Hi, a big rental firm wants a caged inspection drone with lidar, so that nobody has to climb into tanks, boilers and ship holds. There's no satellite signal in there and no light. Their customers fly roughly: it'll meet walls, ceilings and pipes at 1 m/s all day and land at 1.5 m/s, and nothing may bend or break. It has to film in 4K from straight up to straight down, and build a 3D map of walls, ceiling and floor as it goes. We expect to make 200 a year.

It must go down a 500 mm round manhole and through gaps 250 mm high. Keep it under 2.2 kg ready to fly, with 15 minutes of hover. On top of that it carries the customers' own probes, up to 200 g, which have four M3 screws on a 30 mm square and a JST SH 6-pin plug. I want at least 5,000 lumens for the whole flight. Dust, and water dripping from above, are normal. The battery has to change without tools and must not go in upside down. Whatever gets broken, they'll swap in the van with hand tools. If the onboard computer hangs, the pilot must still be able to fly, and to stop the rotors.

We're a small drone maker with the usual workshop: printers, a laser, a lathe, mills, routers, saws and a bench for electronics. Outside we can get mouldings, castings, extrusions, composite lay-up, sheet metal, springs, gears, plating and assembled boards.

## Design

## What the manhole and the knocks ask for

Flying mass is budgeted at 1,820 g, but the pieces as chosen add up to an estimated 2,000 g, or 2,200 g with a probe. A knock at 1 m/s then carries ½ × 2.2 × 1² = 1.1 J, and a landing at 1.5 m/s carries 2.5 J. That energy should go into something that springs. Each rotor must hold 2.2 × 9.81 / 4 = 5.4 N, or 5.5 N with its lean.

| Choice | Taken | Rejected | Why it loses |
|---|---|---|---|
| Protection | fixed wire cage, 220 high | free-turning ball | round these rotors it is at least 335 mm high; the gap is 250 |
| Propellers | 5 inch | 6 inch | with the same gaps, cage corners grow from 450 to over 500 mm, too wide for the manhole |
| | | 4 inch | 64% of the disc area, so 1.25 times the power |
| Cage rods | 2 mm spring wire | straight carbon rod | about 135 g lighter, but 14 rods with four corners each need 56 joints |
| Arms | on edge | flat | 28 times less stiff against thrust |
| Lidar | leaning 40° back | upright | sees little of the floor |

## Rotors that reach under the body

The body is 70 mm wide across its side walls. The rotors stand about 156 mm apart across and 137 mm lengthwise, so the discs clear each other by 10 mm and reach to 15 mm from the centre line. Level with the body they would strike it, so the motors hang upside down below the arms. They lean 8° along the arm and 6° across it.

| Axis | Needed | Available |
|---|---|---|
| Rotor, four | 5.5 N takes 73 W of air power; at half efficiency and 2,200 rad/s, 0.066 N m | 0.09 N m rated, 0.11 peak |
| Camera tilt | about 45 g, 5 mm out of balance: 0.002 N m | 0.08 N m rated |
| Lidar scan | sealed in the bought unit | its own motor |

Battery and lidar lie aft, so the rear motors carry more than the average. A stator 6 mm long, rated at 0.07 N m, would leave them almost nothing, and at 2.4 kg even the average is 0.072 N m. The motors' stators are therefore 8 mm long, for about 0.07 × 8 / 6 = 0.09 N m. An estimated 9 N of thrust each gives 1.7 times the weight at 2.2 kg, and 36 / (2.4 × 9.81) = 1.5 times that at 2.4 kg. On an arm, 21 mm deep and 4 mm thick beside the body, the 10 N design thrust makes 10 × 19 / 294 = 0.6 MPa. Knocks set the frame's size, not flight.

## Springy wire, stiff rails

Wire of 2 mm yields only when bent tighter than 190,000 × 1 / 1,500 = 127 mm radius. The cage holds 7 m of it, or 173 g. Clips with one set screw join the rods where they cross. The rear hoop stands about 35 mm clear of the lidar's dome. With 15.5 mm, a pipe right over the dome would push the hoop onto it above about 0.6 m/s. At 1 m/s and 2.4 kg the dome needs 15.5 / 0.6 × √(2.4 / 2.17) = 27 mm; the rest is there because the 0.6 is a guess.

Two side rails carry the cage's feet. Each pushes on two arms through lobes, and each lobe bears on 4 × 1.5 = 6 mm². An estimated 600 N at 1 m/s gives 100 MPa there. Rail stress is estimated at 260 MPa, which laminate of about 140 MPa could not take, so the rails are 7075.

Arms and plates are phenolic laminate. Carbon would be stiffer, but it conducts, and boards, leads and aerials sit on these pieces.

## Seeing all round

The lidar sees a band 59° high. Leaning back, the band crosses both walls, the ceiling ahead and the floor behind. Straight ahead it is blind, so a range finder looks that way.

The camera head sits at the front between a servo and an MR128 bearing. It sweeps a radius of 27.1 mm, and the yoke's cross bar is 28.2 mm from the axis. The camera's lead passes through the hollow pivot, so a half turn only twists it. The servo turns 210°, as one of 180° would lose part of the view if its horn sat a little off centre.

## Light and heat

Ten boards with four LEDs each give 40 × 250 = 10,000 lm cold. They take 40 × 3 × 0.55 = 66 W, so the housings are metal and sit beside the rotors' inflow, and a thermistor dims each board. The estimate is 5,500 lm at 70 °C.

The computer's 10 W goes into a finned lid. The fan blows through a closed duct outside the electronics' room, so the roof can be sealed.

## Battery, leads and stop

The pack holds 23.1 V × 6.5 Ah = 150 Wh. It slides in from the rear between rails 114 mm apart and latches on both sides. Upside down, its side panels meet the bay's runners.

Each motor's controller sits on the arm's root, with a three-pole plug to the power board. Light leads follow the rails, and aerial leads run along two arms. The radio talks to the flight controller directly. Its stop output and a latching button shut gates in the throttle lines without software.

## Made without moulds

At 200 a year, moulds for a dozen different housings would not pay.

| Pieces | Material | Process | What it asks of the shape |
|---|---|---|---|
| Plates, arms, catches, runners | phenolic laminate | routed | undercut corners where tab ends bear |
| Rails | 7075-T6, 1.5 mm | laser | flat; one turned over fits the other side |
| 14 cage rods | 301 spring wire | bent | 12 or 15 mm radii, which clips slide round |
| 24 clips | 7075-T6 | turned, drilled | two crossed bores |
| Sockets, rod eyes, motor mounts, light housings, bearing block | 6061-T6 | milled | open pockets |
| Lid, lidar cradle | 6061-T6 | milled | fins slit from the end |
| Tilt pivot; lens ring | 7075-T6; 6061-T6 | turned | round sections |
| Cover, nose, yoke, camera head, pedestal | ASA | printed | flat starting faces, head split in two |
| Battery case, cap, bulkhead | ABS | printed | layers along the latch arms |
| LED masks | 5052-H32 | laser | flat |
| Boards | FR4 | etched, coated | sockets reachable |

Motors, propellers, controllers, computer, radio, lidar, camera, servo, cells and connectors are bought.

## Building and mending it

1. Motors and controllers go on the arms, and arms on the rails.
2. Both sides join the bottom plate and nose; the deck, its two rear windows shut with foam, locks their tabs.
3. Electronics follow, then the cover with lid, fan and lidar.
4. Camera, lights and propellers go on, then the two cage halves, then the battery.

A cage half comes off with ten set screws and four nuts. An arm's tabs stand in both plates, so changing one means lifting cover and deck. A motor alone would need soldering, so spare motors come wired on an arm, with controller and plug.

## Check against the brief

| Target | Verdict |
|---|---|
| 500 mm manhole | met, 450 mm across corners |
| 250 mm gap | met, 220 mm; 230 mm once the deck is raised, and the cage's roof with it |
| 2.2 kg | to be weighed; estimate 2.0 kg before the changes below, which may take all of the 200 g left |
| 15 minutes | **missed**: about 675 W at 2.0 kg, so 150 / 675 = 13.3 minutes to empty; the 1,820 g budget at 590 W would give 15.3. Steel wire is the main cause. At the full 2.2 kg hover takes about 675 × (2.2 / 2.0)^1.5 = 780 W, so the pack must grow to 780 × 0.25 = 195 Wh, and the deck rise 10 mm to make room for it. At today's 564 g for 150 Wh that adds about 170 g, and leaves 30 g for all other changes. How arms, nose and cover follow the deck has to be worked out. Those 195 Wh are flown to empty and without a probe; at 2.4 kg hover takes about 890 W, and they last 13 minutes. What reserve the pack must keep, and where the weight for it is saved, has to be settled, and the buyer asked whether the 15 minutes include a probe |
| 200 g probe | mount and plug met, with four M3 posts on a 30 mm square and a JST SH 6-pin socket; at 2.2 + 0.2 = 2.4 kg the average rotor needs 0.066 × 2.4 / 2.2 = 0.072 N m, and the motors' 0.09 is 1.25 times that; whether it covers the rear motors' share is to be tested |
| Walls and ceilings, 1 m/s | to be tested; estimated to spring back from one knock, but they come all day: how many the wire, and the rails at 260 MPa, outlast has to be worked out |
| Pipes, 1 m/s | **missed**: an upright pipe up to about 250 mm thick can reach the lens between the front rods. Wires must guard the lens, far enough ahead not to be pushed onto it, and will show in the picture; what carries them has to be worked out, as the rails leave the camera's front free. At the rear, an upright pipe up to about 114 mm thick passes between the rails and strikes the battery's cap; a guard must bar its way, and how that opens for the pack without tools has to be worked out. A pipe right over the dome is estimated to stop short of it, with 35 mm where 27 are needed; whether the hoop springs back from such a push is to be tested |
| Landing, 1.5 m/s | to be tested; estimated good to 2 m/s |
| 4K, straight up to down | met: 180° is needed and the servo turns 210°, which leaves 15° at each end for a horn that sits off centre |
| 3D map | to be tested; blind straight ahead. Without satellites the computer must reckon its position from the lidar and the inertial unit; how well it does so isn't shown, and the software has to be worked out |
| 5,000 lm | to be tested; relies on the propellers' draught |
| Drips and dust | roof sealed, to be tested; dust **missed**: the battery bay is open to it. Foam shuts the deck's two rear windows, but the nose's rear, its two side windows, the deck's front window, its notches and the aerial leads' holes stay open. Foam must shut these too; how it closes round the leads and still lets the plugs pass has to be worked out. The speed controllers sit outside the body behind slotted guards, and must be coated against dust and drips |
| Battery change | met: two latch arms are pinched by hand, with about 10 N each; upside down, the panels overlap the runners by 2 mm in width and 2.4 mm in height |
| Repair with hand tools | partly met: cage, camera, lights and whole arms can be swapped, and a motor with its arm, but bonded leads must be cut free; straps must replace the bond, and how they pass the yoke's lugs on the rails has to be worked out |
| Computer hangs | partly met: control and stop bypass it, but the camera's picture does not, so the pilot must then see the aircraft itself; a small second camera must reach the radio without the computer; where it looks out, and how the radio takes its picture, has to be worked out |

## Still open

The model that follows has none of these changes yet.

- Holding up release: pack, raised deck, lens wires, rear guard, foam round the leads, coated controllers, second camera, straps, mapping software.
- Then, also before release: every test named above.

design.py (build123d, millimetres) builds the pieces and their assembly, and ends with product, the parts list, where each made piece names the folder of its shop programs. Part 1 of 4:

FILE: design.py
"""Caged lidar inspection quadcopter. The nose points to -y, the aircraft's left side to +x."""

from functools import cache
from math import atan2, cos, degrees, pi, radians, sin, tan

from build123d import *


# Fasteners. Those that run in metal are set with medium-strength thread locker
CLEAR = {1.6: 1.8, 2: 2.2, 2.5: 2.7, 3: 3.2}  # close clearance holes
PITCH = {1.6: 0.35, 2: 0.4, 2.5: 0.45, 3: 0.5, 5: 0.8}
TAPPER_PILOT, TAPPER_CLEAR = 1.7, 2.4  # thread-forming screws of 2.2 in plastic
NUT_HOLE, NUT_H = 4.2, 1.5  # press nuts and standoffs
RELIEF = 1.6  # drilled corners of tabs and slots
UNDERCUT = (1.7, 0.9)  # width and depth of the T-bone corners that leave the arms' notches and the ends of the arms' and catches' tabs and slots whole
LEAD_IN = 0.6  # chamfer where one piece enters another
SLEEVE_D = 4.5  # metal sleeves take the pull of M3 screws through printed walls

# Cage
ROD_D, ROD_BEND, SHOULDER_BEND, ROD_CHAMFER = 2, 15, 12, 0.2  # solid spring wire
CAGE, ROOF, HOOP_PITCH, LONG_X = 170, 120, 100, 66
SLOPE = 35
HOOP_Z = {1: 218, -1: 2}  # upper and lower half; the upper one keeps 35 from the lidar's dome
LEG_ANGLE, LEG_KNEE = {1: 50, -1: 34}, {1: 120, -1: 115}
CLIP_D, CLIP_HEAD, CLIP_TAIL, CLIP_CROWN = 4, 2, 8, 0.6
CLIP_BORE = 2.3  # slides round a rod's bends
SOCKET_D, SOCKET_H, SOCKET_BORE = 5, 11.5, 2.1
SOCKET_NOSE, SOCKET_BLOCK, SOCKET_PIVOT, SOCKET_FLANGE, SOCKET_EAR = 5, 6, 3.5, 3, 6
EYE_T, EYE_OFFSET, EYE_NECK, EYE_BLOCK, EYE_L, EYE_SET = 2, 3, 7.5, 12.5, 16.5, 10

# Frame
PLATE_T, FLOOR_Z, BAY_H = 2, 57.5, 40
DECK_Z = FLOOR_Z + BAY_H
DECK_TOP = DECK_Z + PLATE_T
RAIL_Z, RAIL_T, RAIL_IN, RAIL_OUT = 76.5, 1.5, 162, 173.5
RAIL_TOP = RAIL_Z + RAIL_T / 2
ARM_T, ARM_Y, ARM_ANGLE = 4, 36, 25
ARM_ROOT, ARM_HEEL, ARM_NOTCH, ARM_TIP = 34, 62, 166, 182
ARM_LOW, ARM_TOP, ARM_HUMP = 60, 81, 85
ARM_TAB, BRACE_TAB, TAB_PLAY = (ARM_ROOT, 48), (88.5, 95.5), 0.1
BRACE_PLAY = 0.6  # the round corners of the arm's slot clear the brace's tab
ROOT_R, ROOT_DEPTH, ROOT_LEDGE, ROOT_SLOT, ROOT_NUT = 52.5, 6.8, 3, (5.3, 1.7), (4, 1.2)  # a square nut in a T-slot draws the arm to each plate
BRACE_SCREW = (sum(BRACE_TAB) / 2, (ARM_T + ROOT_NUT[0]) / 2 + TAB_PLAY)  # behind the arm, a screw and a square nut keep the brace's tab in its slot
BRACE_END = 7.5  # the tab's end, from the arm's middle
LOBE = (-3, 8.5)  # the rail's lobe bears on the whole thickness of the arm's notch, and carries the tip block
TIP_BLOCK, TIP_R, TIP_HOLES = (11, 5, 6), 173, 2.5
POST_D = 4.5
EAR_POSTS = [(sx * 44, sy * 63.5) for sx in (1, -1) for sy in (-1, 1)]
TOWER_POSTS = [(38, 90), (-38, 90)]
MID_POSTS = [(32, 0), (-32, 0)]
POSTS = EAR_POSTS + TOWER_POSTS + MID_POSTS
CATCH_X, CATCH_Y, CATCH_TAB, CATCH_WINDOW = 31.9, (66, 90), (69, 83), (75, 82)
RUNNER_X, RUNNER_Y, RUNNER_H, RUNNER_TAB, RUNNER_TABS = 28.5, (-37.5, 94), 4.5, 6, (-28, 30, 89)
NOTCH_X, NOTCH_Y = 29.5, (29, 42)  # the rear controllers' leads are laid into the deck's edge
LOAD_Y, LOAD_HOLES, LOAD_POST = -10, 30, 8  # four blind M3 posts under the bottom plate carry the payload
CORNERS = [(1, -1), (-1, -1), (1, 1), (-1, 1)]
ROTORS = ["front left", "front right", "rear left", "rear right"]

# Rotors
MOTOR_R, MOTOR_LEAN, MOTOR_CANT = 81, 8, 6  # leaning along the arm and across it
MOUNT_D, MOUNT_T, CHEEK_W, CHEEK_H, CHEEK_HOLES = 23, 2.5, 5.6, 17, (5, 13.5)
CHEEK_OUT, CHEEK_FAR = 4.6, 5.4  # plain and tapped cheek
CHEEK_CROWN, MOUNT_GAP, FORK_MID, FORK_FLOOR = CHEEK_H - CHEEK_W / 2, ARM_T + 0.15, 9, 0.4
MOTOR_PCD = 16  # the usual base of a 23 mm stator: four M3
BELL_D, BELL_TOP, BELL_END, PROP_SEAT, HUB_H, SHAFT_END = 28, -3, -18.5, -21.5, 7.5, -36
BELL_SEAM = -6
PROP_R, PROP_PITCH, PROP_PHASE = 63.5, 76, 4
BLADE = [(5, 9, 2.2), (32, 18, 1.3), (PROP_R, 3, 0.5)]  # radius, chord, thickness
GUARD_R, GUARD, GUARD_WALL = 48.5, (18, 39.4, 7), 1.2
GUARD_SCREW, GUARD_SHIFT = 16.4, -3.5  # a key passes the posts to reach them
GUARD_SLOT, GUARD_PITCH, GUARD_ROWS = (3, 1.1), (4.4, 2.3), 12
GUARD_LUG, GUARD_LUG_AT = (2.5, 4.5, 4), 13.8
ESC = (13, 25, 4.5)  # it lies on insulating tape, and the propeller's draught cools it through the guard's slots

# Cover
WALL, COVER_X, COVER_TOP, COVER_FRONT, COVER_STEP, COVER_REAR = 1.6, 35, 127, -73.5, -64, 94.5
BROW_X, TOWER_X, EDGE = 27, 42.5, 3
FLANGE, FLANGE_TOP, EAR_TOP, COVER_SEAT = 1.8, 103.5, (112, 105), 103.5
HUMP_FRONT, HUMP_EDGE, HUMP_BELLY, HUMP_SHOULDER, HUMP_CROWN = -87, 2, 4, 5, 5.5
# Sections of the range finder's hump: y, half the width of body and crown, z of belly, shoulder and crown
HUMP = [(HUMP_FRONT, 15, 11.5, 114, 128.5, 132), (COVER_FRONT, 20, 12.5, 108, 126, 131.2), (-42, 25, 13, 108, 122.5, 127.5)]
BEZEL, BEZEL_T, BEZEL_R, EYES, EYES_Z = (24, 13), 1.3, 3, 10.8, 123
BEZEL_BOND = 0.2  # the bezel bears on the range finder alone, and glue fills the gap behind its rim
EYE_D, EYE_RIM = 8.4, (10.4, 0.4)
RANGER = (21, 12.2, 11)
EAR_BLEND, BEAD_TOP = 3, 106
EAR_CORE, EAR_BOSS = [(COVER_X, 44), (55, 53.5), (54, 59), (51.5, 62), (COVER_X, 62)], 9  # the ears are hollow
SCOOP = [(15, 32, 124), (27, 27, 121), (54, 29.5, 124), (78, 33.2, 125.8)]  # sections of the roof's swept edge: y, x on the roof, z on the wall
SHROUD_X, SHROUD_END, SHROUD_TOP, SHROUD_SLOPE = (14.3, 25.6), 52, 128.6, 1
SLIT_W = 1.4  # the slits are blind
FAN, FAN_H, FAN_Y, FAN_HOLES = 25, 7, 40, 20
DUCT_FLOOR, DUCT_WALL, HOOD_TOP, HOOD_END = 119.6, 1.2, 133.5, 25.5  # leads the fan's air into the fins
DUCT_WAY, DUCT_DRAIN = (5, 4.8), (3, 1.5)  # one passes the fan's plug, and is then sealed; the other lets drips out into the lidar's well
WELL_X, WELL_Y, WELL_Z, WELL_FLOOR = 29, 54.2, 111.5, 3
BUTTON, BUTTON_AT = (6, 3.5), (22, 107.2)  # 6 mm latching switch in the rear wall
HEAT_POST, HEAT_POST_Y = (10, 15), 75  # passes the radio's heat through the well's floor to the lidar's cradle
PAYLOAD_X, PAYLOAD = -13.5, (8, 5.5, 3)

# Heat sink
FIN_T, FIN_PITCH, FINS, FIN_ROOT, FIN_TOP, FIN_RAMP = 0.8, 2.7, 22, 124.3, 134.5, 12
SINK_X = ((FINS - 1) * FIN_PITCH + FIN_T) / 2
SINK_Y, SINK_Z, SINK_LEDGE, SINK_CORNER = (-42, 15), 123, 127.5, 2.6
SINK_SEAT = (1.5, 1.2)  # width and thickness of the cover's ledge, on which the lid is bedded in silicone all round
WING_Y, WING_X, WING_STEP, WING_TOP, WING_LOW, WING_COVE = (-33.5, 8.5), 36.6, 32, 124.6, 118, 2
WING_HOLES, WING_HOLE_Z = (-27.5, 2.5), 120.6
WING_DOT, WING_DOT_D = (-7, 119.4), 1.6  # in the left wing only
CHIP, CHIP_AT, CHIP_TOP, PAD_T = 20, (-3, -13.5), 119, 1.5  # the pad is squeezed by a quarter

# Lidar
LIDAR_AT, LIDAR_LEAN = (64.8, 131.7), 40  # middle of the cradle's underside
CRADLE, CRADLE_H, CRADLE_R, CRADLE_WALL, CRADLE_FLOOR, CRADLE_RIM = 56, 16.5, 6, 1.2, 2, 0.5
LIDAR_HOLES, LIDAR_RING, LIDAR_RING_Z, DOME_R, DOME_Z, LIDAR_RIBS = 47, 53, (32, 38.5), 22, 38.2, 24
PEDESTAL_FRONT, PEDESTAL_CREST, PEDESTAL_REAR, PEDESTAL_BROW, PEDESTAL_PLAY = HOOD_END + 0.2, 45, 85, 135.4, 0.2
PEDESTAL_PLAN = [(15, PEDESTAL_FRONT), (15, 42), (27, 56), (27, 68), (19, 76), (19, 90)]  # it keeps clear of the lidar's screws
GILLS, GILL_L = 9, 16  # the fan draws its air through them
INSERT, INSERT_BOSS = {2.5: (3.5, 4), 3: (4, 5)}, 8  # heat-set inserts, across and long
LIDAR_WAY, WELL_WAY, WELL_WAY_AT = 10, (10, 5.5), (21, 121)  # each passes a JST GH 6 plug
PEDESTAL_FEET = [(x, y) for x in (11.5, -11.5) for y in (63, 76)]
CRADLE_SCREWS = [(k * x, y) for x, y in ((11, -17), (20, 7)) for k in (1, -1)]

# Electronics
PCB_T = 1.6
CARRIER_X, CARRIER_Y, CARRIER_Z = 30, (-60.5, 50), DECK_Z + 14
CARRIER_POSTS = [(x, y) for x in (26, -26) for y in (-55.5, 46.5)]
CARRIER_NOTCH = (21, 42)
# Sockets: x, y, on top (1) or below (-1), and the way that the mouth of a lying one faces, or that the row of an upright one runs
LYING, UPRIGHT = True, False
CARRIER_PLUGS = {"feed": (13.5, -56.9, 1, LYING, -90), "port": (0, -56.9, 1, LYING, -90), "drive": (-13.5, -56.9, 1, LYING, -90),
                 "pilot": (-8, 38.4, 1, LYING, 90), "radio": (11.6, 38.4, 1, LYING, 90),
                 "lidar": (26.5, 34, 1, UPRIGHT, -90), "button": (19, 30.6, 1, UPRIGHT, -90),
                 "payload": (-26.5, 28.5, 1, UPRIGHT, 90), "range": (-19, 29.5, 1, UPRIGHT, 90), "fan": (-26.5, 38.5, 1, UPRIGHT, 90)}
POWER_PLUGS = {"feed": (15, -0.5, -1, UPRIGHT, 90), "drive": (-15, -0.5, -1, UPRIGHT, 90), "servo": (14.7, 1.5, 1, UPRIGHT, 0), "camera": (-14.7, 1.5, 1, UPRIGHT, 0)}
LAMP_PITCH, LAMP_ROWS = 7, (-6.9, -12.3)
LAMP_PLUGS = {sx: [(sx * k * LAMP_PITCH, LAMP_ROWS[row], 1, UPRIGHT, 0) for k, row in ((2, 0), (2, 1), (1, 0), (1, 1), (0, sx < 0))] for sx in (1, -1)}
MOTOR_PLUGS = [(22, 0, 90), (-22, 0, 90), (6.5, 9.5, 0), (-6.5, 9.5, 0)]  # in the rotors' order, on the power board's rear
MR30, MR30_NOSE, MR30_PITCH, MR30_PIN, MR30_HOLE = (11.9, 5.3), (10.3, 3.7, 5.3), 3.5, 2, 1.8  # Amass MR30
MR30_SOCKET, MR30_BASE, MR30_CUPS, MR30_TAIL = 9.5, 5, 3.5, (1.6, 3)
PORT_PLUG = (0, 11.7, 1, UPRIGHT, 0)
MODULE, MODULE_X, MODULE_LIFT, MODULE_SLOT, MODULE_PEGS = (45, 69.6), -3.5, 2.4, 18.22, 68.8  # 260-pin SO-DIMM
PILOT, PILOT_HOLES, GROMMET_H = 36, 30.5, 5  # the usual 30.5 mm stack
RADIO, RADIO_Y, RADIO_HOLES, RADIO_CAN = (52, 30), 73, (46, 24), 3
NOSE_X, NOSE_Y, NOSE_R, NOSE_LUG, NOSE_LUG_H = 28.5, (-72, -38), 6, (31.3, -60), 8
NOSE_SEAL = (44, 25, 2)
DECK_SEAL = (36, (21, 87), 1)  # it lies between the nuts, under the radio
POWER_X, POWER_V, POWER_NOTCH, POWER_Z = 26.4, (-15.5, 13.5), (19.3, 7.3), 74  # from the battery plug's axis
POWER_HOLES = [(sx * x, v) for x, v in ((23.3, -12), (15.8, 10.2)) for sx in (1, -1)]
PORT_X, PORT_V, PORT_TONGUE, PORT_TAIL, PORT_HOLE = 25.8, (7, 15.5), 1.2, (20.3, 20.5), (22.6, 10)  # from the sockets' mouths
USB_X, USB = 14, (10.6, 8, 3.8)  # USB-C receptacles
USB_MOUTH, USB_RISE = (-76, 95.1), 15  # they look up over the yoke, so that a straight plug with the largest body, 12.35 x 6.5, goes home
STATUS, STATUS_Y, STATUS_Z, STATUS_V = (5, 4.4), -59.5, 92.5, 17.6
COAX_HOLES = [(31, -58.5), (-31, 60)]

# Battery
PACK_X, PACK_Y, PACK_TOP, PACK_WALL = 27.2, (-41.7, 122.5), DECK_Z - 0.4, 1.2
PACK_TAPER = (2.5, 8)
PANEL_X, PANEL_Y, PANEL_Z, PANEL_RAMP = 29.5, (-26, 56), (71, 95), 15
XT90, XT90_NOSE, XT90_PITCH, XT90_PIN = (21, 10.2), (18.6, 7.8, 12), 10.9, 4.5  # Amass XT90
XT90_PLUG, XT90_BASE, XT90_PLAY = 21, 9, 0.4  # the socket floats in the case by this play
XT90_CUP, XT90_HOLE = (6, 5), 6.3  # solder cups of plug and socket, and the power board's holes for them
XT90_LIP, XT90_GAP = 0.8, 1.7  # the case's lip keeps the socket in; when the ribs stop the pack, it is 1.2 short of the plug, whose pins are 8.5 deep
POWER_Y, XT90_SHOULDER = PACK_Y[0] - XT90_GAP - XT90_PLUG, PACK_Y[0] + XT90_LIP
BULKHEAD_Y, BULKHEAD_T = XT90_SHOULDER + XT90_BASE + 0.3, 6.5
BULKHEAD_POCKETS = [((0.8, 11), (61.5, 67)), ((12.6, 23), (61.5, 70)), ((0.8, 13), (83, 93))]  # in x and z
END_FOAM, TOP_FOAM, FOAM_W = 3, 2.8, 50  # as squeezed; the pouches lie flat, and swell into the upper foam
CELLS_Y, CELLS_Z = BULKHEAD_Y + BULKHEAD_T + END_FOAM, (FLOOR_Z + PACK_WALL, PACK_TOP - PACK_WALL - TOP_FOAM)
TERMINAL, TERMINAL_X, TERMINAL_Z, TERMINAL_PLAY = (5, 9, 4), 20.5, CELLS_Z[1] - 5, 1.2  # they stand through the bulkhead, with 9 free ahead
PACK_LEAD, PACK_BOW, PACK_LEAD_Y = 4.5, 13.5, BULKHEAD_Y + 2.6  # each 10 AWG lead lies in a quarter circle, and gives as the cells sink into their foam
GUIDE_X, GUIDE_STOP, GUIDE_Z, GUIDE_H = CATCH_X - 1.3, CATCH_Y[1] + 0.5, (62.7, 91), 4
CAP_X, CAP_Y, LATCH_Z, LATCH_T, LATCH_ROOT, LATCH_BARB = 30.7, (108, 124.5), (68, 87), 2.2, 116.5, 31.9
CAP_RECESS = (118, 123)

# Camera
TILT_Y, TILT_Z = -143.5, 88.5
HEAD, HEAD_R, HEAD_EDGE, HEAD_WALL = (58.5, 34, 53), 13, 2.5, 1.5
LENS_X, LENS_RING, LENS_SEAT, LENS_GLASS, LENS_D = 11.2, 23.5, 20, 21, 14
LENS_BLEND, SEAM = (27, 1.2), 0.3
BLANK_X, BLANK = -12, 19.5
SENSOR, SENSOR_HOLES, SENSOR_Y = 32, 28, 6.5  # 32 mm camera board
HEAD_SCREWS = [(x, z) for x in (20, -20) for z in (20.5, -20.5)]
HORN_X, HORN, HUB_D = (25.7, 27.3), (6, 18), 6.8
YOKE_X, YOKE_GAP, YOKE_Y, YOKE_BAR, YOKE_H, YOKE_WALL = 53, 30.5, (-13.5, 48.5), 28.2, 17, 1.5  # from the tilt axis
YOKE_EDGE, YOKE_RIM, YOKE_SPOT = 2, 0.6, (6, 0.4)
YOKE_SEAM, YOKE_PANEL, LUG_RING = 38, (1.5, 0.3), (5, 7, 0.6)  # the seam's y; rim and depth of the fronts' panels; rings round the lugs' screws
YOKE_DIMPLES = [(x, y) for x in (34, -34) for y in (-3, 22)]
YOKE_SCREWS = [(x, y) for x in (49, -49) for y in (-9.6, 44)]
LUG_X, LUG_Y, LUG_T, LUG_HOLES = 64, (13.5, 42.5), 4.5, [(x, y) for x in (59.5, -59.5) for y in (19.5, 36.5)]
SERVO_X, SERVO_Y, SERVO_T, SERVO_EAR, SERVO_HOLES = (33, 50), (-5.5, 18), 8, (36, 37.2), (-7.8, 20.3)
BEARING, BEARING_X = (8, 12, 3.5), -32.5  # MR128
PIVOT_BORE, PIVOT_LINER, PIVOT_HUB, PIVOT_FLANGE = 6.5, 5.9, 9.2, 12  # the liner passes a JST SH 4 plug
BLOCK, BLOCK_BACK, BLOCK_L, BLOCK_ROOF, BLOCK_HOLES = 14, 5, 14.5, 4, [(-44, 4), (-44, -4)]

# Lights
LAMP_AT, LAMP_YAW, LAMP_Z = (109, -176.8), 14, 80
LAMP_L, LAMP_DEPTH, LAMP_FACE, LAMP_BEVEL, LAMP_CORNER = 50.5, 13, 6.5, 10.5, 3.5
LAMP_EDGE, LAMP_FRAME = 1.2, 0.5
LAMP_LUG, LAMP_LUG_T, LAMP_HOLES = (13, 19.5), 4, [(3.5, 16.5), (-3.5, 16.5)]
LAMP_POCKETS = [(5, 5.5), (9.5, 10)]  # half height, floor
SIDE_AT, SIDE_YAW, SIDE, SIDE_EDGE, SIDE_SKIRT, SIDE_SCREW = (150.7, -142.5), 57, (50, 13, 8), 1.2, (1.5, 0.7), 11
SIDE_END, SIDE_GROOVE = 2.2, (3.5, 0.8, 0.5)  # the groove's height, width and depth
SIDE_CHANNEL = (3.4, 5.6)  # a JST SH 3 plug, 2.8 x 4 x 5, passes out of the board's seat on edge, with no turn to make
STRIP, STRIP_T, STRIP_DEPTH, STRIP_PLAY, STRIP_R, TAPE_T = (42, 8), 0.8, 3.7, 0.2, 1.6, 0.2
MASK, MASK_T, MASK_WINDOW, WINDOW_R = (44.6, 10), 0.8, 5.6, 0.6
LEDS = [11 * (k - 1.5) for k in range(4)]
LEAD_X, LEAD_PITCH, LEAD_SLOT = 19.5, 1.4, (3, 6.4)  # the slot passes a JST SH 3 plug, and keeps 0.75 from the lead's joints

# Antennas
MAST_FOOT, MAST_RISE, MAST_TUBE, MAST_SEAT, MAST_D = (181, 85.5), 46, (7, 21), 12, 4.5
SADDLE, SADDLE_T = (165, ARM_TIP), 1.6


# ---------------------------------------------------------------- drawing aids

def level(z):
    return Plane.XY.offset(z)


def across(y):
    """Sketch in x and z; it looks toward the nose."""
    return Plane.XZ.offset(-y)


def lengthwise(x):
    """Sketch in y and z; it looks toward +x."""
    return Plane.YZ.offset(x)


def shape(corners, plane=Plane.XY, grow=0):
    """A sketch through corners (u, v) or (u, v, radius)."""
    with BuildSketch(plane) as sketch:
        Polygon(*[c[:2] for c in corners], align=None)
        for c in corners:
            if len(c) > 2:
                fillet(sketch.vertices().sort_by_distance((c[0], c[1], 0))[0], c[2])
        if grow:
            offset(amount=grow)
    return sketch.sketch


def oblong(us, vs, plane=Plane.XY, r=0):
    """A rectangle between two values of u and two of v."""
    return shape([(us[i], vs[j], r)[:3 if r else 2] for i, j in ((0, 0), (1, 0), (1, 1), (0, 1))], plane)


def discs(places, d, plane=Plane.XY):
    with BuildSketch(plane) as sketch:
        with Locations(*places):
            Circle(d / 2)
    return sketch.sketch


def tongue(width, length, plane=Plane.XY):
    """Round about the origin, and straight from there along u."""
    with BuildSketch(plane) as sketch:
        Circle(width / 2)
        with Locations((length / 2, 0)):
            Rectangle(length, width)
    return sketch.sketch


def turned(section):
    with BuildPart(mode=Mode.PRIVATE) as part:
        revolve(shape(section, Plane.XZ), Axis.Z)
    return part.part


def countersunk(at, way, d, mouth, depth):
    """A hole with a lead-in; `way` points out of its mouth."""
    return Plane(at, z_dir=way) * turned([(0, 0), (mouth / 2, 0), (d / 2, (d - mouth) / 2), (d / 2, -depth), (0, -depth)])


def both(half):
    """The corners of one side, and those of the other."""
    return half + [(-c[0], *c[1:]) for c in reversed(half)]


def span(size, middle=0):
    return middle - size / 2, middle + size / 2


def grid(u, v, middle=(0, 0)):
    return [(a, b) for a in span(u, middle[0]) for b in span(v, middle[1])]


def polar(r, angle):
    return r * cos(radians(angle)), r * sin(radians(angle))


def plan(place, x, y, *r):
    """Where a point of a placed piece lies, seen from above."""
    p = (place * Pos(x, y, 0)).position
    return (p.X, p.Y, *r)


CUT, KEEP = Mode.SUBTRACT, Mode.INTERSECT
ORIGIN = [(0, 0)]


# ---------------------------------------------------------------- places

def arm_frame(sx, sy):
    """X runs out along the arm, Z is up."""
    c, s = polar(1, ARM_ANGLE)
    return Location((0, sy * ARM_Y, 0), (0, 0, degrees(atan2(sy * s, sx * c))))


def by_arm(corner, r, inward, *more):
    """A point in plan: r along the arm, and so far toward the aircraft's waist."""
    return plan(arm_frame(*corner), r, -corner[0] * corner[1] * inward, *more)


def arm_face(corner, r, z, inner=True, off=0):
    """On the arm's inner or outer face: Z leaves the face, Y is up."""
    turn = 0 if (corner[0] * corner[1] > 0) == inner else 180
    return arm_frame(*corner) * Location((r, 0, z), (0, 0, turn)) * Rot(90, 0, 0) * Pos(0, 0, ARM_T / 2 + off)


def arm_edge(r):
    return ARM_LOW + (r - ARM_HEEL) * tan(radians(MOTOR_LEAN))


FORK = Pos(0, 0, FORK_MID) * Rot(MOTOR_CANT, 0, 0) * Pos(0, 0, FORK_FLOOR - FORK_MID)  # the arm's edge, seen from the motor mount


def motor_frame(corner):
    """Under the arm's lower edge: Z runs up the motor's axis, -Y is the arm's inner side."""
    turn = 0 if corner[0] * corner[1] > 0 else 180
    return arm_frame(*corner) * Location((MOTOR_R, 0, arm_edge(MOTOR_R)), (0, -MOTOR_LEAN, 0)) * Rot(0, 0, turn) * FORK.inverse()


def lamp_frame(sx):
    return Location((sx * LAMP_AT[0], LAMP_AT[1], LAMP_Z), (0, 0, sx * LAMP_YAW))


def side_frame(sx):
    return Location((sx * SIDE_AT[0], SIDE_AT[1], RAIL_Z), (0, 0, sx * SIDE_YAW))


MOTOR_HOLES = [polar(MOTOR_PCD / 2, 45 + 90 * k) for k in range(4)]
STATIONS = [(CAGE, y, 0) for y in (-HOOP_PITCH, 0, HOOP_PITCH)] + [(LONG_X, -CAGE, -90), (LONG_X, CAGE, 90)]
FACETS = [Plane((0, LAMP_BEVEL / 2 * abs(k), k * (LAMP_FACE + LAMP_BEVEL / 2)), x_dir=(1, 0, 0), z_dir=(0, -1, k)) for k in (1, 0, -1)]
LIDAR = Location((0, *LIDAR_AT), (-LIDAR_LEAN, 0, 0))
TILT = Location((0, TILT_Y, TILT_Z))
PORT = Location((0, *USB_MOUTH), (-USB_RISE, 0, 0)) * Pos(0, 0, -USB[2] / 2 - PCB_T)  # the port board's underside, below the mouths
BAY_MID = FLOOR_Z + BAY_H / 2
TIP_Z = RAIL_TOP + TIP_BLOCK[2] / 2


# ---------------------------------------------------------------- cage

def hoop_path(half):
    top, foot = HOOP_Z[half] - RAIL_Z, half * RAIL_T / 2
    knee = top - half * (CAGE - ROOF) * tan(radians(SLOPE))
    return [(x, 0, z) for x, z in both([(-CAGE, foot), (-CAGE, knee), (-ROOF, top)])]


def stringer_path(half):
    return [(0, x, z if k in (0, 5) else z - half * ROD_D) for k, (x, _, z) in enumerate(hoop_path(half))]


def shoulder_clip(half):
    """Middle of a hoop's shoulder, and the way out of the cage there."""
    x, z = (CAGE + ROOF) / 2, HOOP_Z[half] - half * (CAGE - ROOF) / 2 * tan(radians(SLOPE))
    return Vector(x, 0, z), Vector(sin(radians(SLOPE)), 0, half * cos(radians(SLOPE)))


def shoulder_path(half):
    at, out = shoulder_clip(half)
    run, y, pivot = at - out * ROD_D, CAGE + SOCKET_NOSE - EYE_OFFSET, half * (RAIL_T / 2 + SOCKET_PIVOT)
    dx, dz = polar(EYE_NECK, half * LEG_ANGLE[half])
    knee = pivot + (LEG_KNEE[half] - LONG_X) * dz / dx
    leg = [(LONG_X + dx, -y, pivot + dz), (LEG_KNEE[half], -y, knee), (run.X, -ROOF, run.Z - RAIL_Z)]
    return leg + [(a, -b, c) for a, b, c in reversed(leg)]


def bent_rod(points, radius):
    with BuildPart() as rod:
        with BuildLine() as path:
            FilletPolyline(*points, radius=radius)
        with BuildSketch(Plane(points[0], z_dir=Vector(points[1]) - Vector(points[0]))):
            Circle(ROD_D / 2)
        sweep(path=path.wire())
        chamfer([end.outer_wire().edge() for end in rod.faces().filter_by(GeomType.PLANE)], ROD_CHAMFER)
    return rod.part


def make_upper_hoop():
    return bent_rod(hoop_path(1), ROD_BEND)


def make_lower_hoop():
    return bent_rod(hoop_path(-1), ROD_BEND)


def make_upper_stringer():
    return bent_rod(stringer_path(1), ROD_BEND)


def make_lower_stringer():
    return bent_rod(stringer_path(-1), ROD_BEND)


def make_upper_shoulder_rod():
    return bent_rod(shoulder_path(1), SHOULDER_BEND)


def make_lower_shoulder_rod():
    return bent_rod(shoulder_path(-1), SHOULDER_BEND)


CLIP_HOOP_Z = (ROD_D - CLIP_BORE) / 2
CLIP_MOUTH, SOCKET_MOUTH = CLIP_BORE + LEAD_IN, SOCKET_BORE + 1.5 * LEAD_IN


def make_clip():
    """Two rods cross in it; its set screw presses one on the other."""
    with BuildPart() as clip:
        with BuildSketch(level(-CLIP_TAIL)):
            Circle(CLIP_D / 2)
        extrude(amount=CLIP_TAIL + CLIP_HEAD)
        fillet(clip.edges().sort_by(Axis.Z)[-1], CLIP_CROWN)
        add(countersunk((CLIP_D / 2, 0, CLIP_HOOP_Z), (1, 0, 0), CLIP_BORE, CLIP_MOUTH, CLIP_D + 1), mode=CUT)
        add(countersunk((0, CLIP_D / 2, -ROD_D), (0, 1, 0), CLIP_BORE, CLIP_MOUTH, CLIP_D + 1), mode=CUT)
        extrude(discs(ORIGIN, 2, level(-CLIP_TAIL)), amount=CLIP_TAIL - ROD_D, mode=CUT)
    return clip.part


def socket_flange():
    with BuildSketch() as flange:
        SlotCenterToCenter(2 * SOCKET_EAR, SOCKET_D, rotation=90)
        add(tongue(SOCKET_D, SOCKET_NOSE))
        fillet([v for v in flange.vertices() if abs(v.X - abs(v.Y)) < 0.01], 1.6)
    return flange.sketch


def make_socket():
    """Two stand back to back on the rail; the plain ear of each meets the tapped ear of the other."""
    with BuildPart() as socket:
        extrude(socket_flange(), amount=SOCKET_FLANGE)
        extrude(tongue(SOCKET_D, SOCKET_NOSE), amount=SOCKET_BLOCK)
        chamfer(socket.edges().group_by(Axis.Z)[-1].sort_by(Axis.X)[-1], LEAD_IN)
        extrude(discs(ORIGIN, SOCKET_D), amount=SOCKET_H)
        add(countersunk((0, 0, SOCKET_H), (0, 0, 1), SOCKET_BORE, SOCKET_MOUTH, SOCKET_H), mode=CUT)
        extrude(discs([(0, SOCKET_EAR)], CLEAR[2]), amount=SOCKET_FLANGE, mode=CUT)
        extrude(discs([(0, -SOCKET_EAR)], 2), amount=SOCKET_FLANGE, mode=CUT)
        extrude(discs([(0, SOCKET_PIVOT)], 2, Plane.YZ), amount=SOCKET_NOSE, mode=CUT)
    return socket.part


def make_rod_eye():
    """End of a shoulder rod. It sits on the long set screw that clamps a stringer in its socket, under a nut. X runs along the rod."""
    with BuildPart() as eye:
        extrude(tongue(SOCKET_D, EYE_BLOCK), amount=EYE_T)
        extrude(discs(ORIGIN, CLEAR[2]), amount=EYE_T, mode=CUT)
        extrude(oblong(span(SOCKET_D), (-EYE_OFFSET, 0), lengthwise(EYE_NECK)), amount=EYE_BLOCK - EYE_NECK)
        extrude(discs([(0, -EYE_OFFSET)], SOCKET_D, lengthwise(EYE_NECK)), amount=EYE_L - EYE_NECK)
        add(countersunk((EYE_L, 0, -EYE_OFFSET), (1, 0, 0), SOCKET_BORE, SOCKET_MOUTH, EYE_L - EYE_NECK), mode=CUT)
        extrude(discs([(EYE_SET, 0)], 2, level(-EYE_OFFSET)), amount=EYE_OFFSET + EYE_T, mode=CUT)
    return eye.part


# ---------------------------------------------------------------- frame

def slot_ends(us, vs):
    return [(u, v) for u in us for v in vs]


def tab_slot(us, thickness, middle=0):
    """Corners of the slot that takes a tab."""
    return slot_ends((us[0] - TAB_PLAY, us[1] + TAB_PLAY), span(thickness + 2 * TAB_PLAY, middle))


def quad(corners):
    return shape([corners[k] for k in (0, 1, 3, 2)])


def tab(us, edge, out):
    """Corners of a tab that stands out of an edge, upward (1) or downward (-1)."""
    (a, b), tip = us, edge + out * PLATE_T
    return [(a, edge), (a, tip - out * LEAD_IN), (a + LEAD_IN, tip), (b - LEAD_IN, tip), (b, tip - out * LEAD_IN), (b, edge)]


def undercut(u, edge, along, into):
    """Corners of a T-bone: a flank runs on into the edge that it meets, and comes back to that edge beside itself."""
    beside, floor = u + along * UNDERCUT[0], edge + into * UNDERCUT[1]
    return [(u, floor, RELIEF / 2), (beside, floor, RELIEF / 2), (beside, edge)]


def bearing_tab(us, edge, out, flush=False):
    """Corners of a tab whose ends carry load; the first end may be flush with the piece's own."""
    first = [] if flush else undercut(us[0], edge, -1, -out)[::-1]
    return first + tab(us, edge, out)[1:-1] + undercut(us[1], edge, 1, -out)


def bearing_slot(us, thickness):
    """The slot that takes such a tab, along x."""
    (a, low), _, _, (b, high) = tab_slot(us, thickness)
    return shape(undercut(a, low, 1, -1) + undercut(b, low, -1, -1)[::-1] + undercut(b, high, -1, 1) + undercut(a, high, 1, 1)[::-1])


def root_slot(edge, inward):
    """Corners of the T-slot for a root screw and its nut."""
    neck, wing, floor = CLEAR[2] / 2, ROOT_SLOT[0] / 2, ROOT_LEDGE + ROOT_SLOT[1]
    half = [(-neck, 0), (-neck, ROOT_LEDGE), (-wing, ROOT_LEDGE, 0.8), (-wing, floor, 0.8), (-neck, floor), (-neck, ROOT_DEPTH, 0.8)]
    return [(ROOT_R + u, edge + inward * v, *r) for u, v, *r in both(half)]


CHEEK_SCREWS = [(MOTOR_R - (h - FORK_FLOOR) * sin(radians(MOTOR_LEAN)), arm_edge(MOTOR_R) + (h - FORK_FLOOR) * cos(radians(MOTOR_LEAN))) for h in CHEEK_HOLES]
ARM_HOLES = {CLEAR[3]: CHEEK_SCREWS, CLEAR[2]: [(TIP_R + TIP_HOLES, TIP_Z)],
             TAPPER_CLEAR: [(GUARD_R + GUARD_SHIFT, BAY_MID + k * GUARD_SCREW) for k in (1, -1)]}
ARM_OUTLINE = [*bearing_tab(ARM_TAB, FLOOR_Z, -1, flush=True), *root_slot(FLOOR_Z, 1),
               (ARM_HEEL - 1.5, FLOOR_Z), (ARM_HEEL, ARM_LOW, 1), (ARM_NOTCH, arm_edge(ARM_NOTCH)), *undercut(ARM_NOTCH, RAIL_TOP, 1, 1), (ARM_TIP, RAIL_TOP),
               (ARM_TIP, ARM_HUMP, 4), (162, ARM_HUMP, 8), (151, ARM_TOP, 8), (ARM_HEEL + 1, ARM_TOP, 12), (ARM_HEEL - 2, DECK_Z),
               *root_slot(DECK_Z, -1)[::-1], *bearing_tab(ARM_TAB, DECK_Z, 1, flush=True)[::-1]]


def flat_plate(outline, windows, holes, thickness=PLATE_T):
    with BuildPart() as plate:
        extrude(outline, amount=thickness)
        for window in windows:
            extrude(window, amount=thickness, mode=CUT)
        for d, places in holes.items():
            extrude(discs(places, d), amount=thickness, mode=CUT)
    return plate.part


def arm_sketches():
    slot = oblong((BRACE_TAB[0] - BRACE_PLAY, BRACE_TAB[1] + BRACE_PLAY), span(RAIL_T + 2 * TAB_PLAY, RAIL_Z), r=RELIEF / 2)
    return shape(ARM_OUTLINE), [slot], ARM_HOLES


def make_arm():
    """Stands on edge. X runs out along the arm, Y is the height."""
    return flat_plate(*arm_sketches(), ARM_T)


def rail_sketches(lobe=ARM_NOTCH):
    front, rear, lamp, side = (1, -1), (1, 1), lamp_frame(1), side_frame(1)
    face, skirt, end = -ARM_T / 2, SIDE_SKIRT[0] - SIDE[1] / 2 + 0.2, LAMP_L / 2 + 0.2
    back = LAMP_DEPTH + 0.2
    outline = [(57, RAIL_IN + 2, 3), (139, RAIL_IN + 2, 8), (RAIL_IN, 126, 8), (RAIL_IN, 114, 12), by_arm(rear, lobe, LOBE[0], 1), by_arm(rear, lobe, LOBE[1], 3), (RAIL_IN, 101, 1),
               (RAIL_IN, -101, 1), by_arm(front, lobe, LOBE[1], 3), by_arm(front, lobe, LOBE[0], 1), (161, -114, 2), plan(side, -2, SIDE[1] / 2, 8), plan(lamp, -31, 24, 6),
               (70, -150, 6), (70, -117, 10), by_arm(front, BRACE_TAB[1] + 2.5, face), by_arm(front, BRACE_TAB[1], face), by_arm(front, BRACE_TAB[1], BRACE_END, 1),
               by_arm(front, BRACE_TAB[0], BRACE_END, 1), by_arm(front, BRACE_TAB[0], face), by_arm(front, BRACE_TAB[0] - 2.5, face), (63, -103, 3), (54.5, -102, 3),
               (54.5, -131, 3), (58, -140, 6), (56, -175, 4), (65, -183, 6), plan(lamp, -end, -0.5, 1), plan(lamp, -end, back), plan(lamp, end, back),
               plan(lamp, end, 8, 1), plan(side, -SIDE[0] / 2, skirt, 2), plan(side, 33.6, skirt, 10), (RAIL_OUT, 128, 15), (146, RAIL_OUT, 15), (57, RAIL_OUT, 3)]
    ears = [plan(Location((x, y, 0), (0, 0, a)), 0, k * SOCKET_EAR) for x, y, a in STATIONS for k in (1, -1)]
    screws = [by_arm(c, TIP_R - TIP_HOLES, (ARM_T + TIP_BLOCK[1]) / 2) for c in (front, rear)] + [by_arm(front, *BRACE_SCREW)]
    screws += [plan(lamp, *p) for p in LAMP_HOLES] + [plan(side, k * SIDE_SCREW, 0) for k in (1, -1)]
    return shape(outline), [], {CLEAR[2]: ears + screws, NUT_HOLE: [(x, y + TILT_Y) for x, y in LUG_HOLES if x > 0]}


def make_rail():
    """The left rail; turned over, it is the right one."""
    return flat_plate(*rail_sketches(), RAIL_T)


BROW = [(BROW_X, COVER_FRONT, 5), (BROW_X, COVER_STEP, 2.5)]
TOWER = [(COVER_X, 81, 4), (TOWER_X, 86, 3), (TOWER_X, COVER_REAR, 4.4)]
EAR = [(57, 52.5, 1.5), (55.5, 60, 2), (47, 70.5, 2)]
HULL = both(BROW + [(COVER_X, COVER_STEP, 3), *[(x, -y, r) for x, y, r in reversed(EAR)], (COVER_X, -42, 6), (COVER_X, 42, 14), *EAR, (COVER_X, 70.5, 3)] + TOWER)
PLATE_SLOTS = [arm_frame(*c) * bearing_slot(ARM_TAB, ARM_T) for c in CORNERS] + \
              [Location((k * CATCH_X, 0, 0), (0, 0, 90)) * bearing_slot(CATCH_TAB, PLATE_T) for k in (1, -1)]
RUNNER_SLOTS = [[(x, y) for y, x in tab_slot(span(RUNNER_TAB, middle), PLATE_T, k * RUNNER_X)] for k in (1, -1) for middle in RUNNER_TABS]
ROOT_SCREWS = [by_arm(c, ROOT_R, 0) for c in CORNERS]
NOSE_SCREWS = [(k * NOSE_LUG[0], NOSE_LUG[1]) for k in (1, -1)]
PILOT_NUTS, RADIO_NUTS = grid(PILOT_HOLES, PILOT_HOLES), grid(*RADIO_HOLES, (0, RADIO_Y))
LOAD_POSTS = grid(LOAD_HOLES, LOAD_HOLES, (0, LOAD_Y))


def bottom_plate_sketches():
    windows = [oblong(span(40), span(34, y), r=6) for y in (29, 70)]
    holes = {CLEAR[3]: POSTS, CLEAR[2]: ROOT_SCREWS, TAPPER_CLEAR: NOSE_SCREWS, NUT_HOLE: LOAD_POSTS, RELIEF: sum(RUNNER_SLOTS, [])}
    return shape(HULL, grow=1), windows + PLATE_SLOTS + [quad(s) for s in RUNNER_SLOTS], holes


def make_bottom_plate():
    return flat_plate(*bottom_plate_sketches())


def deck_sketches():
    windows = [oblong(span(39), (-67.5, -24), r=5), oblong(span(30), (24, 54), r=5), oblong(span(30), span(22, RADIO_Y), r=5)]
    holes = {CLEAR[3]: POSTS + COAX_HOLES, CLEAR[2]: ROOT_SCREWS, NUT_HOLE: CARRIER_POSTS + PILOT_NUTS + RADIO_NUTS}
    with BuildSketch() as outline:
        add(shape(HULL))
        for k in (1, -1):
            add(oblong((k * NOTCH_X, k * (COVER_X + 8)), NOTCH_Y, r=2), mode=CUT)
    return outline.sketch, windows + PLATE_SLOTS, holes


def make_deck():
    return flat_plate(*deck_sketches())


def bay_catch_sketches():
    a, b = CATCH_Y
    outline = [(a, FLOOR_Z), *bearing_tab(CATCH_TAB, FLOOR_Z, -1), (b, FLOOR_Z), (b, DECK_Z), *bearing_tab(CATCH_TAB, DECK_Z, 1)[::-1], (a, DECK_Z)]
    return shape(outline), [oblong(CATCH_WINDOW, (LATCH_Z[0] - 1.5, LATCH_Z[1] + 1.5), r=1)], {}


def make_bay_catch():
    """Stops the battery and takes its latch. X runs aft, Y is the height."""
    return flat_plate(*bay_catch_sketches())


def bay_runner_sketches():
    (a, b), top, tabs = RUNNER_Y, FLOOR_Z + RUNNER_H, [span(RUNNER_TAB, middle) for middle in RUNNER_TABS]
    outline = [(a, FLOOR_Z), *[corner for us in tabs for corner in tab(us, FLOOR_Z, -1)], (b, FLOOR_Z), (b, top, 1), (a, top, 1)]
    return shape(outline), [], {RELIEF: slot_ends(sum(tabs, ()), [FLOOR_Z])}


def make_bay_runner():
    """Guides the battery all along the bay, and stops one that is upside down by its panel. X runs aft, Y is the height."""
    return flat_plate(*bay_runner_sketches())


def make_tip_block():
    """Ties an arm's tip to the rail."""
    with BuildPart() as block:
        Box(*TIP_BLOCK)
        extrude(discs([(-TIP_HOLES, 0)], 2), amount=TIP_BLOCK[2], both=True, mode=CUT)
        extrude(discs([(TIP_HOLES, 0)], 2, Plane.XZ), amount=TIP_BLOCK[1], both=True, mode=CUT)
    return block.part


FORK_MOUTH = -(CHEEK_H - FORK_MID) * tan(radians(MOTOR_CANT)), MOUNT_GAP / 2 + LEAD_IN  # its middle and half its width, at the crown


def make_motor_mount():
    """A fork on a disc: the arm stands in the fork, the motor hangs under the disc."""
    with BuildPart() as mount:
        extrude(tongue(CHEEK_W, CHEEK_CROWN, Plane((0, 0, CHEEK_CROWN), x_dir=(0, 0, -1), z_dir=(0, -1, 0)).offset(-CHEEK_FAR)), amount=CHEEK_OUT + CHEEK_FAR)
        extrude(oblong(span(CHEEK_W + 2), span(MOUNT_GAP), Plane(FORK)), amount=CHEEK_H + 2, mode=CUT)
        y, half = FORK_MOUTH
        extrude(shape([(y - half, CHEEK_H), (y, CHEEK_H - half), (y + half, CHEEK_H)], Plane.YZ), amount=CHEEK_W, both=True, mode=CUT)
        extrude(discs([(0, h) for h in CHEEK_HOLES], CLEAR[2.5], Plane.XZ), amount=CHEEK_OUT, mode=CUT)
        extrude(discs([(0, h) for h in CHEEK_HOLES], 2.5, Plane.XZ), amount=-CHEEK_FAR, mode=CUT)
        with BuildSketch():
            Circle(MOUNT_D / 2)
            with Locations(*MOTOR_HOLES):
                Circle(CLEAR[3] / 2, mode=CUT)
        extrude(amount=-MOUNT_T)
    return mount.part


def make_controller_guard():
    """Slotted cap over a speed controller. Its rim lies on the arm at z = 0."""
    w, h, deep = GUARD
    with BuildPart() as guard:
        extrude(oblong(span(w), span(h)), amount=deep)
        chamfer(guard.edges().filter_by(Axis.Y).group_by(Axis.Z)[-1], 1.2)
        reach, wide, high = GUARD_LUG
        for y in span(2 * GUARD_LUG_AT):
            extrude(shape([(w / 2, 0), (w / 2 + reach, 0), (w / 2 + reach, high - reach), (w / 2, high)], across(y)), amount=wide / 2, both=True)
        extrude(oblong(span(w - 2 * GUARD_WALL), span(2 * GUARD_SCREW - 4.6)), amount=deep - GUARD_WALL, mode=CUT)
        with BuildSketch(level(deep)):
            with GridLocations(*GUARD_PITCH, 3, GUARD_ROWS):
                Rectangle(*GUARD_SLOT)
        extrude(amount=-GUARD_WALL, mode=CUT)
        with BuildSketch(level(deep)):
            with GridLocations(w, GUARD_PITCH[1], 2, GUARD_ROWS):
                Rectangle(3.6, GUARD_SLOT[1])
        extrude(amount=-2.8, mode=CUT)
        with BuildSketch(level(deep)):  # the end rows are blind
            with GridLocations(GUARD_PITCH[0], (GUARD_ROWS + 1) * GUARD_PITCH[1], 3, 2):
                Rectangle(*GUARD_SLOT)
        extrude(amount=-0.6, mode=CUT)
        extrude(oblong(span(w), span(22)), amount=3, mode=CUT)  # leads pass at both sides
        extrude(discs([(GUARD_SHIFT, GUARD_SCREW), (GUARD_SHIFT, -GUARD_SCREW)], TAPPER_PILOT), amount=deep - 0.9, mode=CUT)
    return guard.part


MAST = Plane((MAST_FOOT[0], 0, MAST_FOOT[1]), x_dir=(0, 1, 0), z_dir=(-cos(radians(MAST_RISE)), 0, sin(radians(MAST_RISE))))


def make_antenna_holder():
    """Rides on an arm's tip; drawn in the arm's frame."""
    top, cheek = ARM_HUMP + SADDLE_T, -ARM_T / 2 - SADDLE_T
    tube = MAST.from_local_coords((0, 0, MAST_TUBE[0] + 1))
    with BuildPart() as holder:
        extrude(oblong(SADDLE, (ARM_HUMP, top), across(ARM_T / 2)), amount=ARM_T + SADDLE_T)
        extrude(oblong(SADDLE, (RAIL_TOP + 0.3, top), across(-ARM_T / 2)), amount=SADDLE_T)
        extrude(shape([(ARM_TIP, top), (ARM_TIP, top + 2), (tube.X + 2, tube.Z + 2), (tube.X - 1.5, tube.Z - 1.5), (tube.X - 1.5, top)], across(ARM_T / 2)), amount=ARM_T)
        extrude(discs(ORIGIN, MAST_D + 2.6, MAST.offset(MAST_TUBE[0])), amount=MAST_TUBE[1] - MAST_TUBE[0])
        extrude(discs(ORIGIN, MAST_D + 0.2, MAST.offset(MAST_SEAT)), amount=MAST_TUBE[1], mode=CUT)
        extrude(oblong(span(2), (-1.2, 4), MAST.offset(MAST_TUBE[0] + 1)), amount=MAST_SEAT - MAST_TUBE[0] - 1, mode=CUT)  # way for the lead
        extrude(discs([(TIP_R + TIP_HOLES, TIP_Z)], CLEAR[2], across(cheek)), amount=-SADDLE_T, mode=CUT)
    return holder.part


# ---------------------------------------------------------------- body

FAN_SCREWS = grid(FAN_HOLES, FAN_HOLES, (0, FAN_Y))
FIN_GAPS = [FIN_PITCH * (k - (FINS - 2) / 2) for k in range(FINS - 1)]
COVER_SCREWS = EAR_POSTS + TOWER_POSTS


def sink_outline(plane=Plane.XY, grow=0):
    (front, rear), (a, b) = SINK_Y, WING_Y
    return shape(both([(SINK_X, front), (SINK_X, a, SINK_CORNER), (WING_X, a), (WING_X, b), (SINK_X, b, SINK_CORNER), (SINK_X, rear)]), plane, grow)


def heat_post_section(z, play=0):
    return oblong(span(HEAT_POST[0] + 2 * play), span(HEAT_POST[1] + 2 * play, HEAT_POST_Y), level(z))


def hump():
    """Swells out of brow and roof, and narrows to the range finder's face."""
    with BuildPart(mode=Mode.PRIVATE) as part:
        loft([shape(both([(wide, belly, HUMP_BELLY), (wide, shoulder, HUMP_SHOULDER), (narrow, crown, HUMP_CROWN)]), across(y)) for y, wide, narrow, belly, shoulder, crown in HUMP])
        fillet(part.faces().sort_by(Axis.Y)[0].edges(), HUMP_EDGE)
    return part.part


def bezel_outline(play=0):
    return oblong(span(BEZEL[0] + 2 * play), span(BEZEL[1] + 2 * play, EYES_Z), across(HUMP_FRONT), BEZEL_R + play)

def scoop(k, under=0):
    """What the swept edge takes off one side of the roof; `under` moves it in through the wall."""
    sections = []
    for y, x, z in SCOOP:
        high, low = Vector(x, COVER_TOP), Vector(COVER_X, z)
        a, b = (p + (p - q) * 0.1 - Vector(0.6, 0.8) * under for p, q in ((high, low), (low, high)))
        sections += [shape([(k * u, v) for u, v in ((a.X, a.Y), (b.X, b.Y), (COVER_X + 1, b.Y), (COVER_X + 1, a.Y))], across(y))]
    with BuildPart(mode=Mode.PRIVATE) as part:
        loft(sections, ruled=True)
    return part.part


DUCT_WINDOW = oblong(span(DUCT_WAY[0], FAN_Y), (DUCT_FLOOR, DUCT_FLOOR + DUCT_WAY[1]), lengthwise(-SHROUD_X[0]))
WELL_WINDOW = oblong(*[span(*side) for side in zip(WELL_WAY, WELL_WAY_AT)], across(WELL_Y), 1)


def make_cover():
    """Nothing that falls on it gets inside: the fan's air stays in its duct, and the two ways for leads are sealed."""
    inside, roof, ranger, fins = COVER_X - WALL, COVER_TOP - WALL, HUMP_FRONT + BEZEL_T, SINK_Y[1] + 0.2
    with BuildPart() as cover:
        # flange, ears and walls
        extrude(shape(HULL, level(DECK_Z), FLANGE), amount=FLANGE_TOP - DECK_Z)
        chamfer(cover.edges().group_by(Axis.Z)[-1], 1.4)
        with BuildPart() as ears:
            crest = EAR_TOP[0] + EAR_BLEND
            extrude(shape(HULL, level(DECK_Z)), amount=crest - DECK_Z)
            slope = [(60, DECK_Z), (60, EAR_TOP[1]), (COVER_X - 0.3, EAR_TOP[0], EAR_BLEND), (COVER_X - 0.3, crest)]
            extrude(shape(both(slope), Plane.XZ), amount=75, both=True, mode=KEEP)
        with BuildPart() as beads:
            for x, y in TOWER_POSTS:
                extrude(discs([(x, y)], 2 * (TOWER_X + FLANGE - abs(x)) - 0.4, level(FLANGE_TOP - 2)), amount=BEAD_TOP - FLANGE_TOP + 2)
            fillet(beads.edges().group_by(Axis.Z)[-1], 1.5)
        extrude(shape(both(BROW + [(COVER_X, COVER_STEP, 3.5)] + TOWER), level(DECK_Z)), amount=COVER_TOP - DECK_Z)
        fillet(cover.edges().group_by(Axis.Z)[-1], 1.5)
        for k in (1, -1):
            extrude(shape([(k * (COVER_X - EDGE), COVER_TOP), (k * COVER_X, COVER_TOP), (k * COVER_X, COVER_TOP - EDGE)], across(SINK_Y[1])), amount=SINK_Y[1] - COVER_STEP - 3.5, mode=CUT)
            add(scoop(k), mode=CUT)
            extrude(shape([(73.5, 108), (79, 108), (79, 121), (76, 123), (66, 119), (66, 116), (73.5, 116)], lengthwise(k * COVER_X)), amount=-k * 0.6, mode=CUT)
            (near, far), foot = SHROUD_X, COVER_TOP - 0.5
            shroud = [(near, foot), (far + 1, foot), (far + 1, COVER_TOP), (far, COVER_TOP, 1), (far - SHROUD_SLOPE, SHROUD_TOP, 1), (near, SHROUD_TOP)]
            extrude(shape([(k * x, *z) for x, *z in shroud], across(SHROUD_END)), amount=SHROUD_END - SINK_Y[1])
        extrude(oblong((SINK_Y[1], HOOD_END), (COVER_TOP, HOOD_TOP), Plane.YZ), amount=SHROUD_X[0], both=True)
        add(hump())
        # the room inside
        room = [(BROW_X - WALL, COVER_FRONT + WALL, 3.4), (BROW_X - WALL, COVER_STEP + WALL, 4), (inside, COVER_STEP + WALL, 2), (inside, COVER_REAR - WALL, 2)]
        with BuildPart(mode=CUT) as hollow:
            extrude(shape(both(room), level(DECK_Z)), amount=roof - DECK_Z)
            extrude(shape(both([(inside + 1, DECK_Z), (inside + 1, roof - 3.1), (inside - 2.1, roof)]), Plane.XZ), amount=100, both=True, mode=KEEP)
            extrude(oblong(span(2 * (WELL_X + WALL)), (WELL_Y - WALL, COVER_REAR), level(WELL_Z - WELL_FLOOR)), amount=30, mode=CUT)
            extrude(oblong(*[span(BUTTON[0] + 2 * WALL, v) for v in BUTTON_AT], across(COVER_REAR)), amount=BUTTON[1] + WALL, mode=CUT)
            extrude(sink_outline(level(SINK_Z - SINK_SEAT[1]), SINK_SEAT[0]), amount=COVER_TOP - SINK_Z, mode=CUT)
            for k in (1, -1):
                add(scoop(k, WALL), mode=CUT)
                for y in WING_HOLES:  # pads for the heat sink's screws
                    extrude(shape([(k * inside, WING_LOW - 4.5), (k * 29.2, WING_LOW), (k * 29.2, roof), (k * inside, roof)], across(y)), amount=3, both=True, mode=CUT)
            extrude(oblong(span(2 * SHROUD_X[0]), (fins, WELL_Y), level(DUCT_FLOOR - DUCT_WALL)), amount=roof - DUCT_FLOOR + DUCT_WALL, mode=CUT)
        with BuildPart(mode=CUT) as cores:
            for sx, sy in CORNERS:
                extrude(shape([(sx * x, sy * y) for x, y in EAR_CORE]), amount=COVER_TOP, dir=(0, 0, 1))
            extrude(shape(both([(60, DECK_Z), (60, EAR_TOP[1] - WALL), (COVER_X - 0.3, EAR_TOP[0] - WALL)]), Plane.XZ), amount=75, both=True, mode=KEEP)
            extrude(discs(EAR_POSTS, EAR_BOSS), amount=COVER_TOP, mode=CUT)
        extrude(shape(HULL, level(DECK_Z), 0.3), amount=PLATE_T, mode=CUT)
        extrude(oblong(span(2 * WELL_X), (WELL_Y, COVER_REAR + FLANGE), level(WELL_Z)), amount=30, mode=CUT)
        extrude(bezel_outline(0.1), amount=-BEZEL_T - BEZEL_BOND, mode=CUT)
        extrude(oblong(span(RANGER[0] + 0.4), span(RANGER[2] + 0.4, EYES_Z), across(ranger), 1), amount=-RANGER[1], mode=CUT)
        extrude(oblong(span(10), span(6, EYES_Z - 1.5), across(ranger)), amount=-20, mode=CUT)
        # heat sink's opening, slits and fan
        extrude(sink_outline(level(SINK_Z), 0.2), amount=12, mode=CUT)
        extrude(oblong(span(2 * (SINK_X - SINK_SEAT[0])), (SINK_Y[0] + SINK_SEAT[0], SINK_Y[1] - SINK_SEAT[0]), level(SINK_Z)), amount=-SINK_SEAT[1], mode=CUT)
        with BuildSketch(level(COVER_TOP)):  # they carry the outer fin gaps on
            with Locations(*[(x, (SINK_Y[1] + SHROUD_END - 2) / 2) for x in FIN_GAPS if SHROUD_X[0] + 1 < abs(x) < SHROUD_X[1] - 3]):
                Rectangle(SLIT_W, SHROUD_END - 2 - SINK_Y[1])
        extrude(amount=SHROUD_TOP - COVER_TOP, mode=CUT)
        with BuildPart(mode=CUT) as duct:
            passage = [(SINK_Y[1], FIN_ROOT), (fins + DUCT_WALL, FIN_ROOT), (fins + DUCT_WALL, DUCT_FLOOR), (WELL_Y - WALL, DUCT_FLOOR), (WELL_Y - WALL, roof),
                       (HOOD_END - DUCT_WALL, roof), (HOOD_END - DUCT_WALL, HOOD_TOP - DUCT_WALL), (SINK_Y[1], HOOD_TOP - DUCT_WALL)]
            extrude(shape(passage, Plane.YZ), amount=SHROUD_X[0] - DUCT_WALL, both=True)
            for x, y in FAN_SCREWS:  # bosses
                extrude(oblong((0.75 * x, 1.6 * x), span(5.4, y), level(DUCT_FLOOR), 2), amount=roof - DUCT_FLOOR, mode=CUT)
        extrude(discs([(0, FAN_Y)], FAN - 3, level(COVER_TOP)), amount=-WALL, mode=CUT)
        extrude(DUCT_WINDOW, amount=DUCT_WALL, mode=CUT)
        extrude(oblong(span(DUCT_DRAIN[0]), (DUCT_FLOOR, DUCT_FLOOR + DUCT_DRAIN[1]), across(WELL_Y)), amount=WALL, mode=CUT)
        # holes
        extrude(discs(FAN_SCREWS, TAPPER_PILOT, level(COVER_TOP)), amount=-7, mode=CUT)
        extrude(discs(COVER_SCREWS, 6, level(COVER_SEAT)), amount=30, mode=CUT)
        extrude(discs(COVER_SCREWS, SLEEVE_D, level(DECK_Z)), amount=30, mode=CUT)
        extrude(discs(MID_POSTS, 6.3, level(DECK_TOP)), amount=2, mode=CUT)
        extrude(discs(ROOT_SCREWS, 4.6, level(DECK_TOP)), amount=2.5, mode=CUT)
        extrude(discs(PEDESTAL_FEET, SLEEVE_D, level(WELL_Z)), amount=-WELL_FLOOR, mode=CUT)
        extrude(heat_post_section(WELL_Z, 0.2), amount=-WELL_FLOOR, mode=CUT)
        extrude(oblong(*[span(BUTTON[0] + 0.4, v) for v in BUTTON_AT], across(COVER_REAR)), amount=BUTTON[1], mode=CUT)
        extrude(oblong(*[span(BUTTON[0] - k, v) for k, v in zip((0, 1.6), BUTTON_AT)], across(COVER_REAR)), amount=BUTTON[1] + WALL, mode=CUT)
        extrude(WELL_WINDOW, amount=WALL, mode=CUT)
        extrude(discs([(y, WING_HOLE_Z) for y in WING_HOLES], TAPPER_PILOT, Plane.YZ), amount=WING_X, both=True, mode=CUT)
        extrude(oblong(span(PAYLOAD[0] + 0.2, PAYLOAD_X), (DECK_TOP, DECK_TOP + PAYLOAD[2] + 0.2), across(COVER_FRONT + WALL)), amount=5, mode=CUT)
    return cover.part


EYE_PLACES = [(x, EYES_Z) for x in span(EYES)]


def make_sensor_bezel():
    """Lies flush in the hump's face, and holds the range finder in."""
    with BuildPart() as bezel:
        extrude(bezel_outline(), amount=-BEZEL_T)
        extrude(discs(EYE_PLACES, EYE_RIM[0], across(HUMP_FRONT)), amount=EYE_RIM[1])
        extrude(discs(EYE_PLACES, EYE_D, across(HUMP_FRONT)), amount=BEZEL_T, both=True, mode=CUT)
    return bezel.part
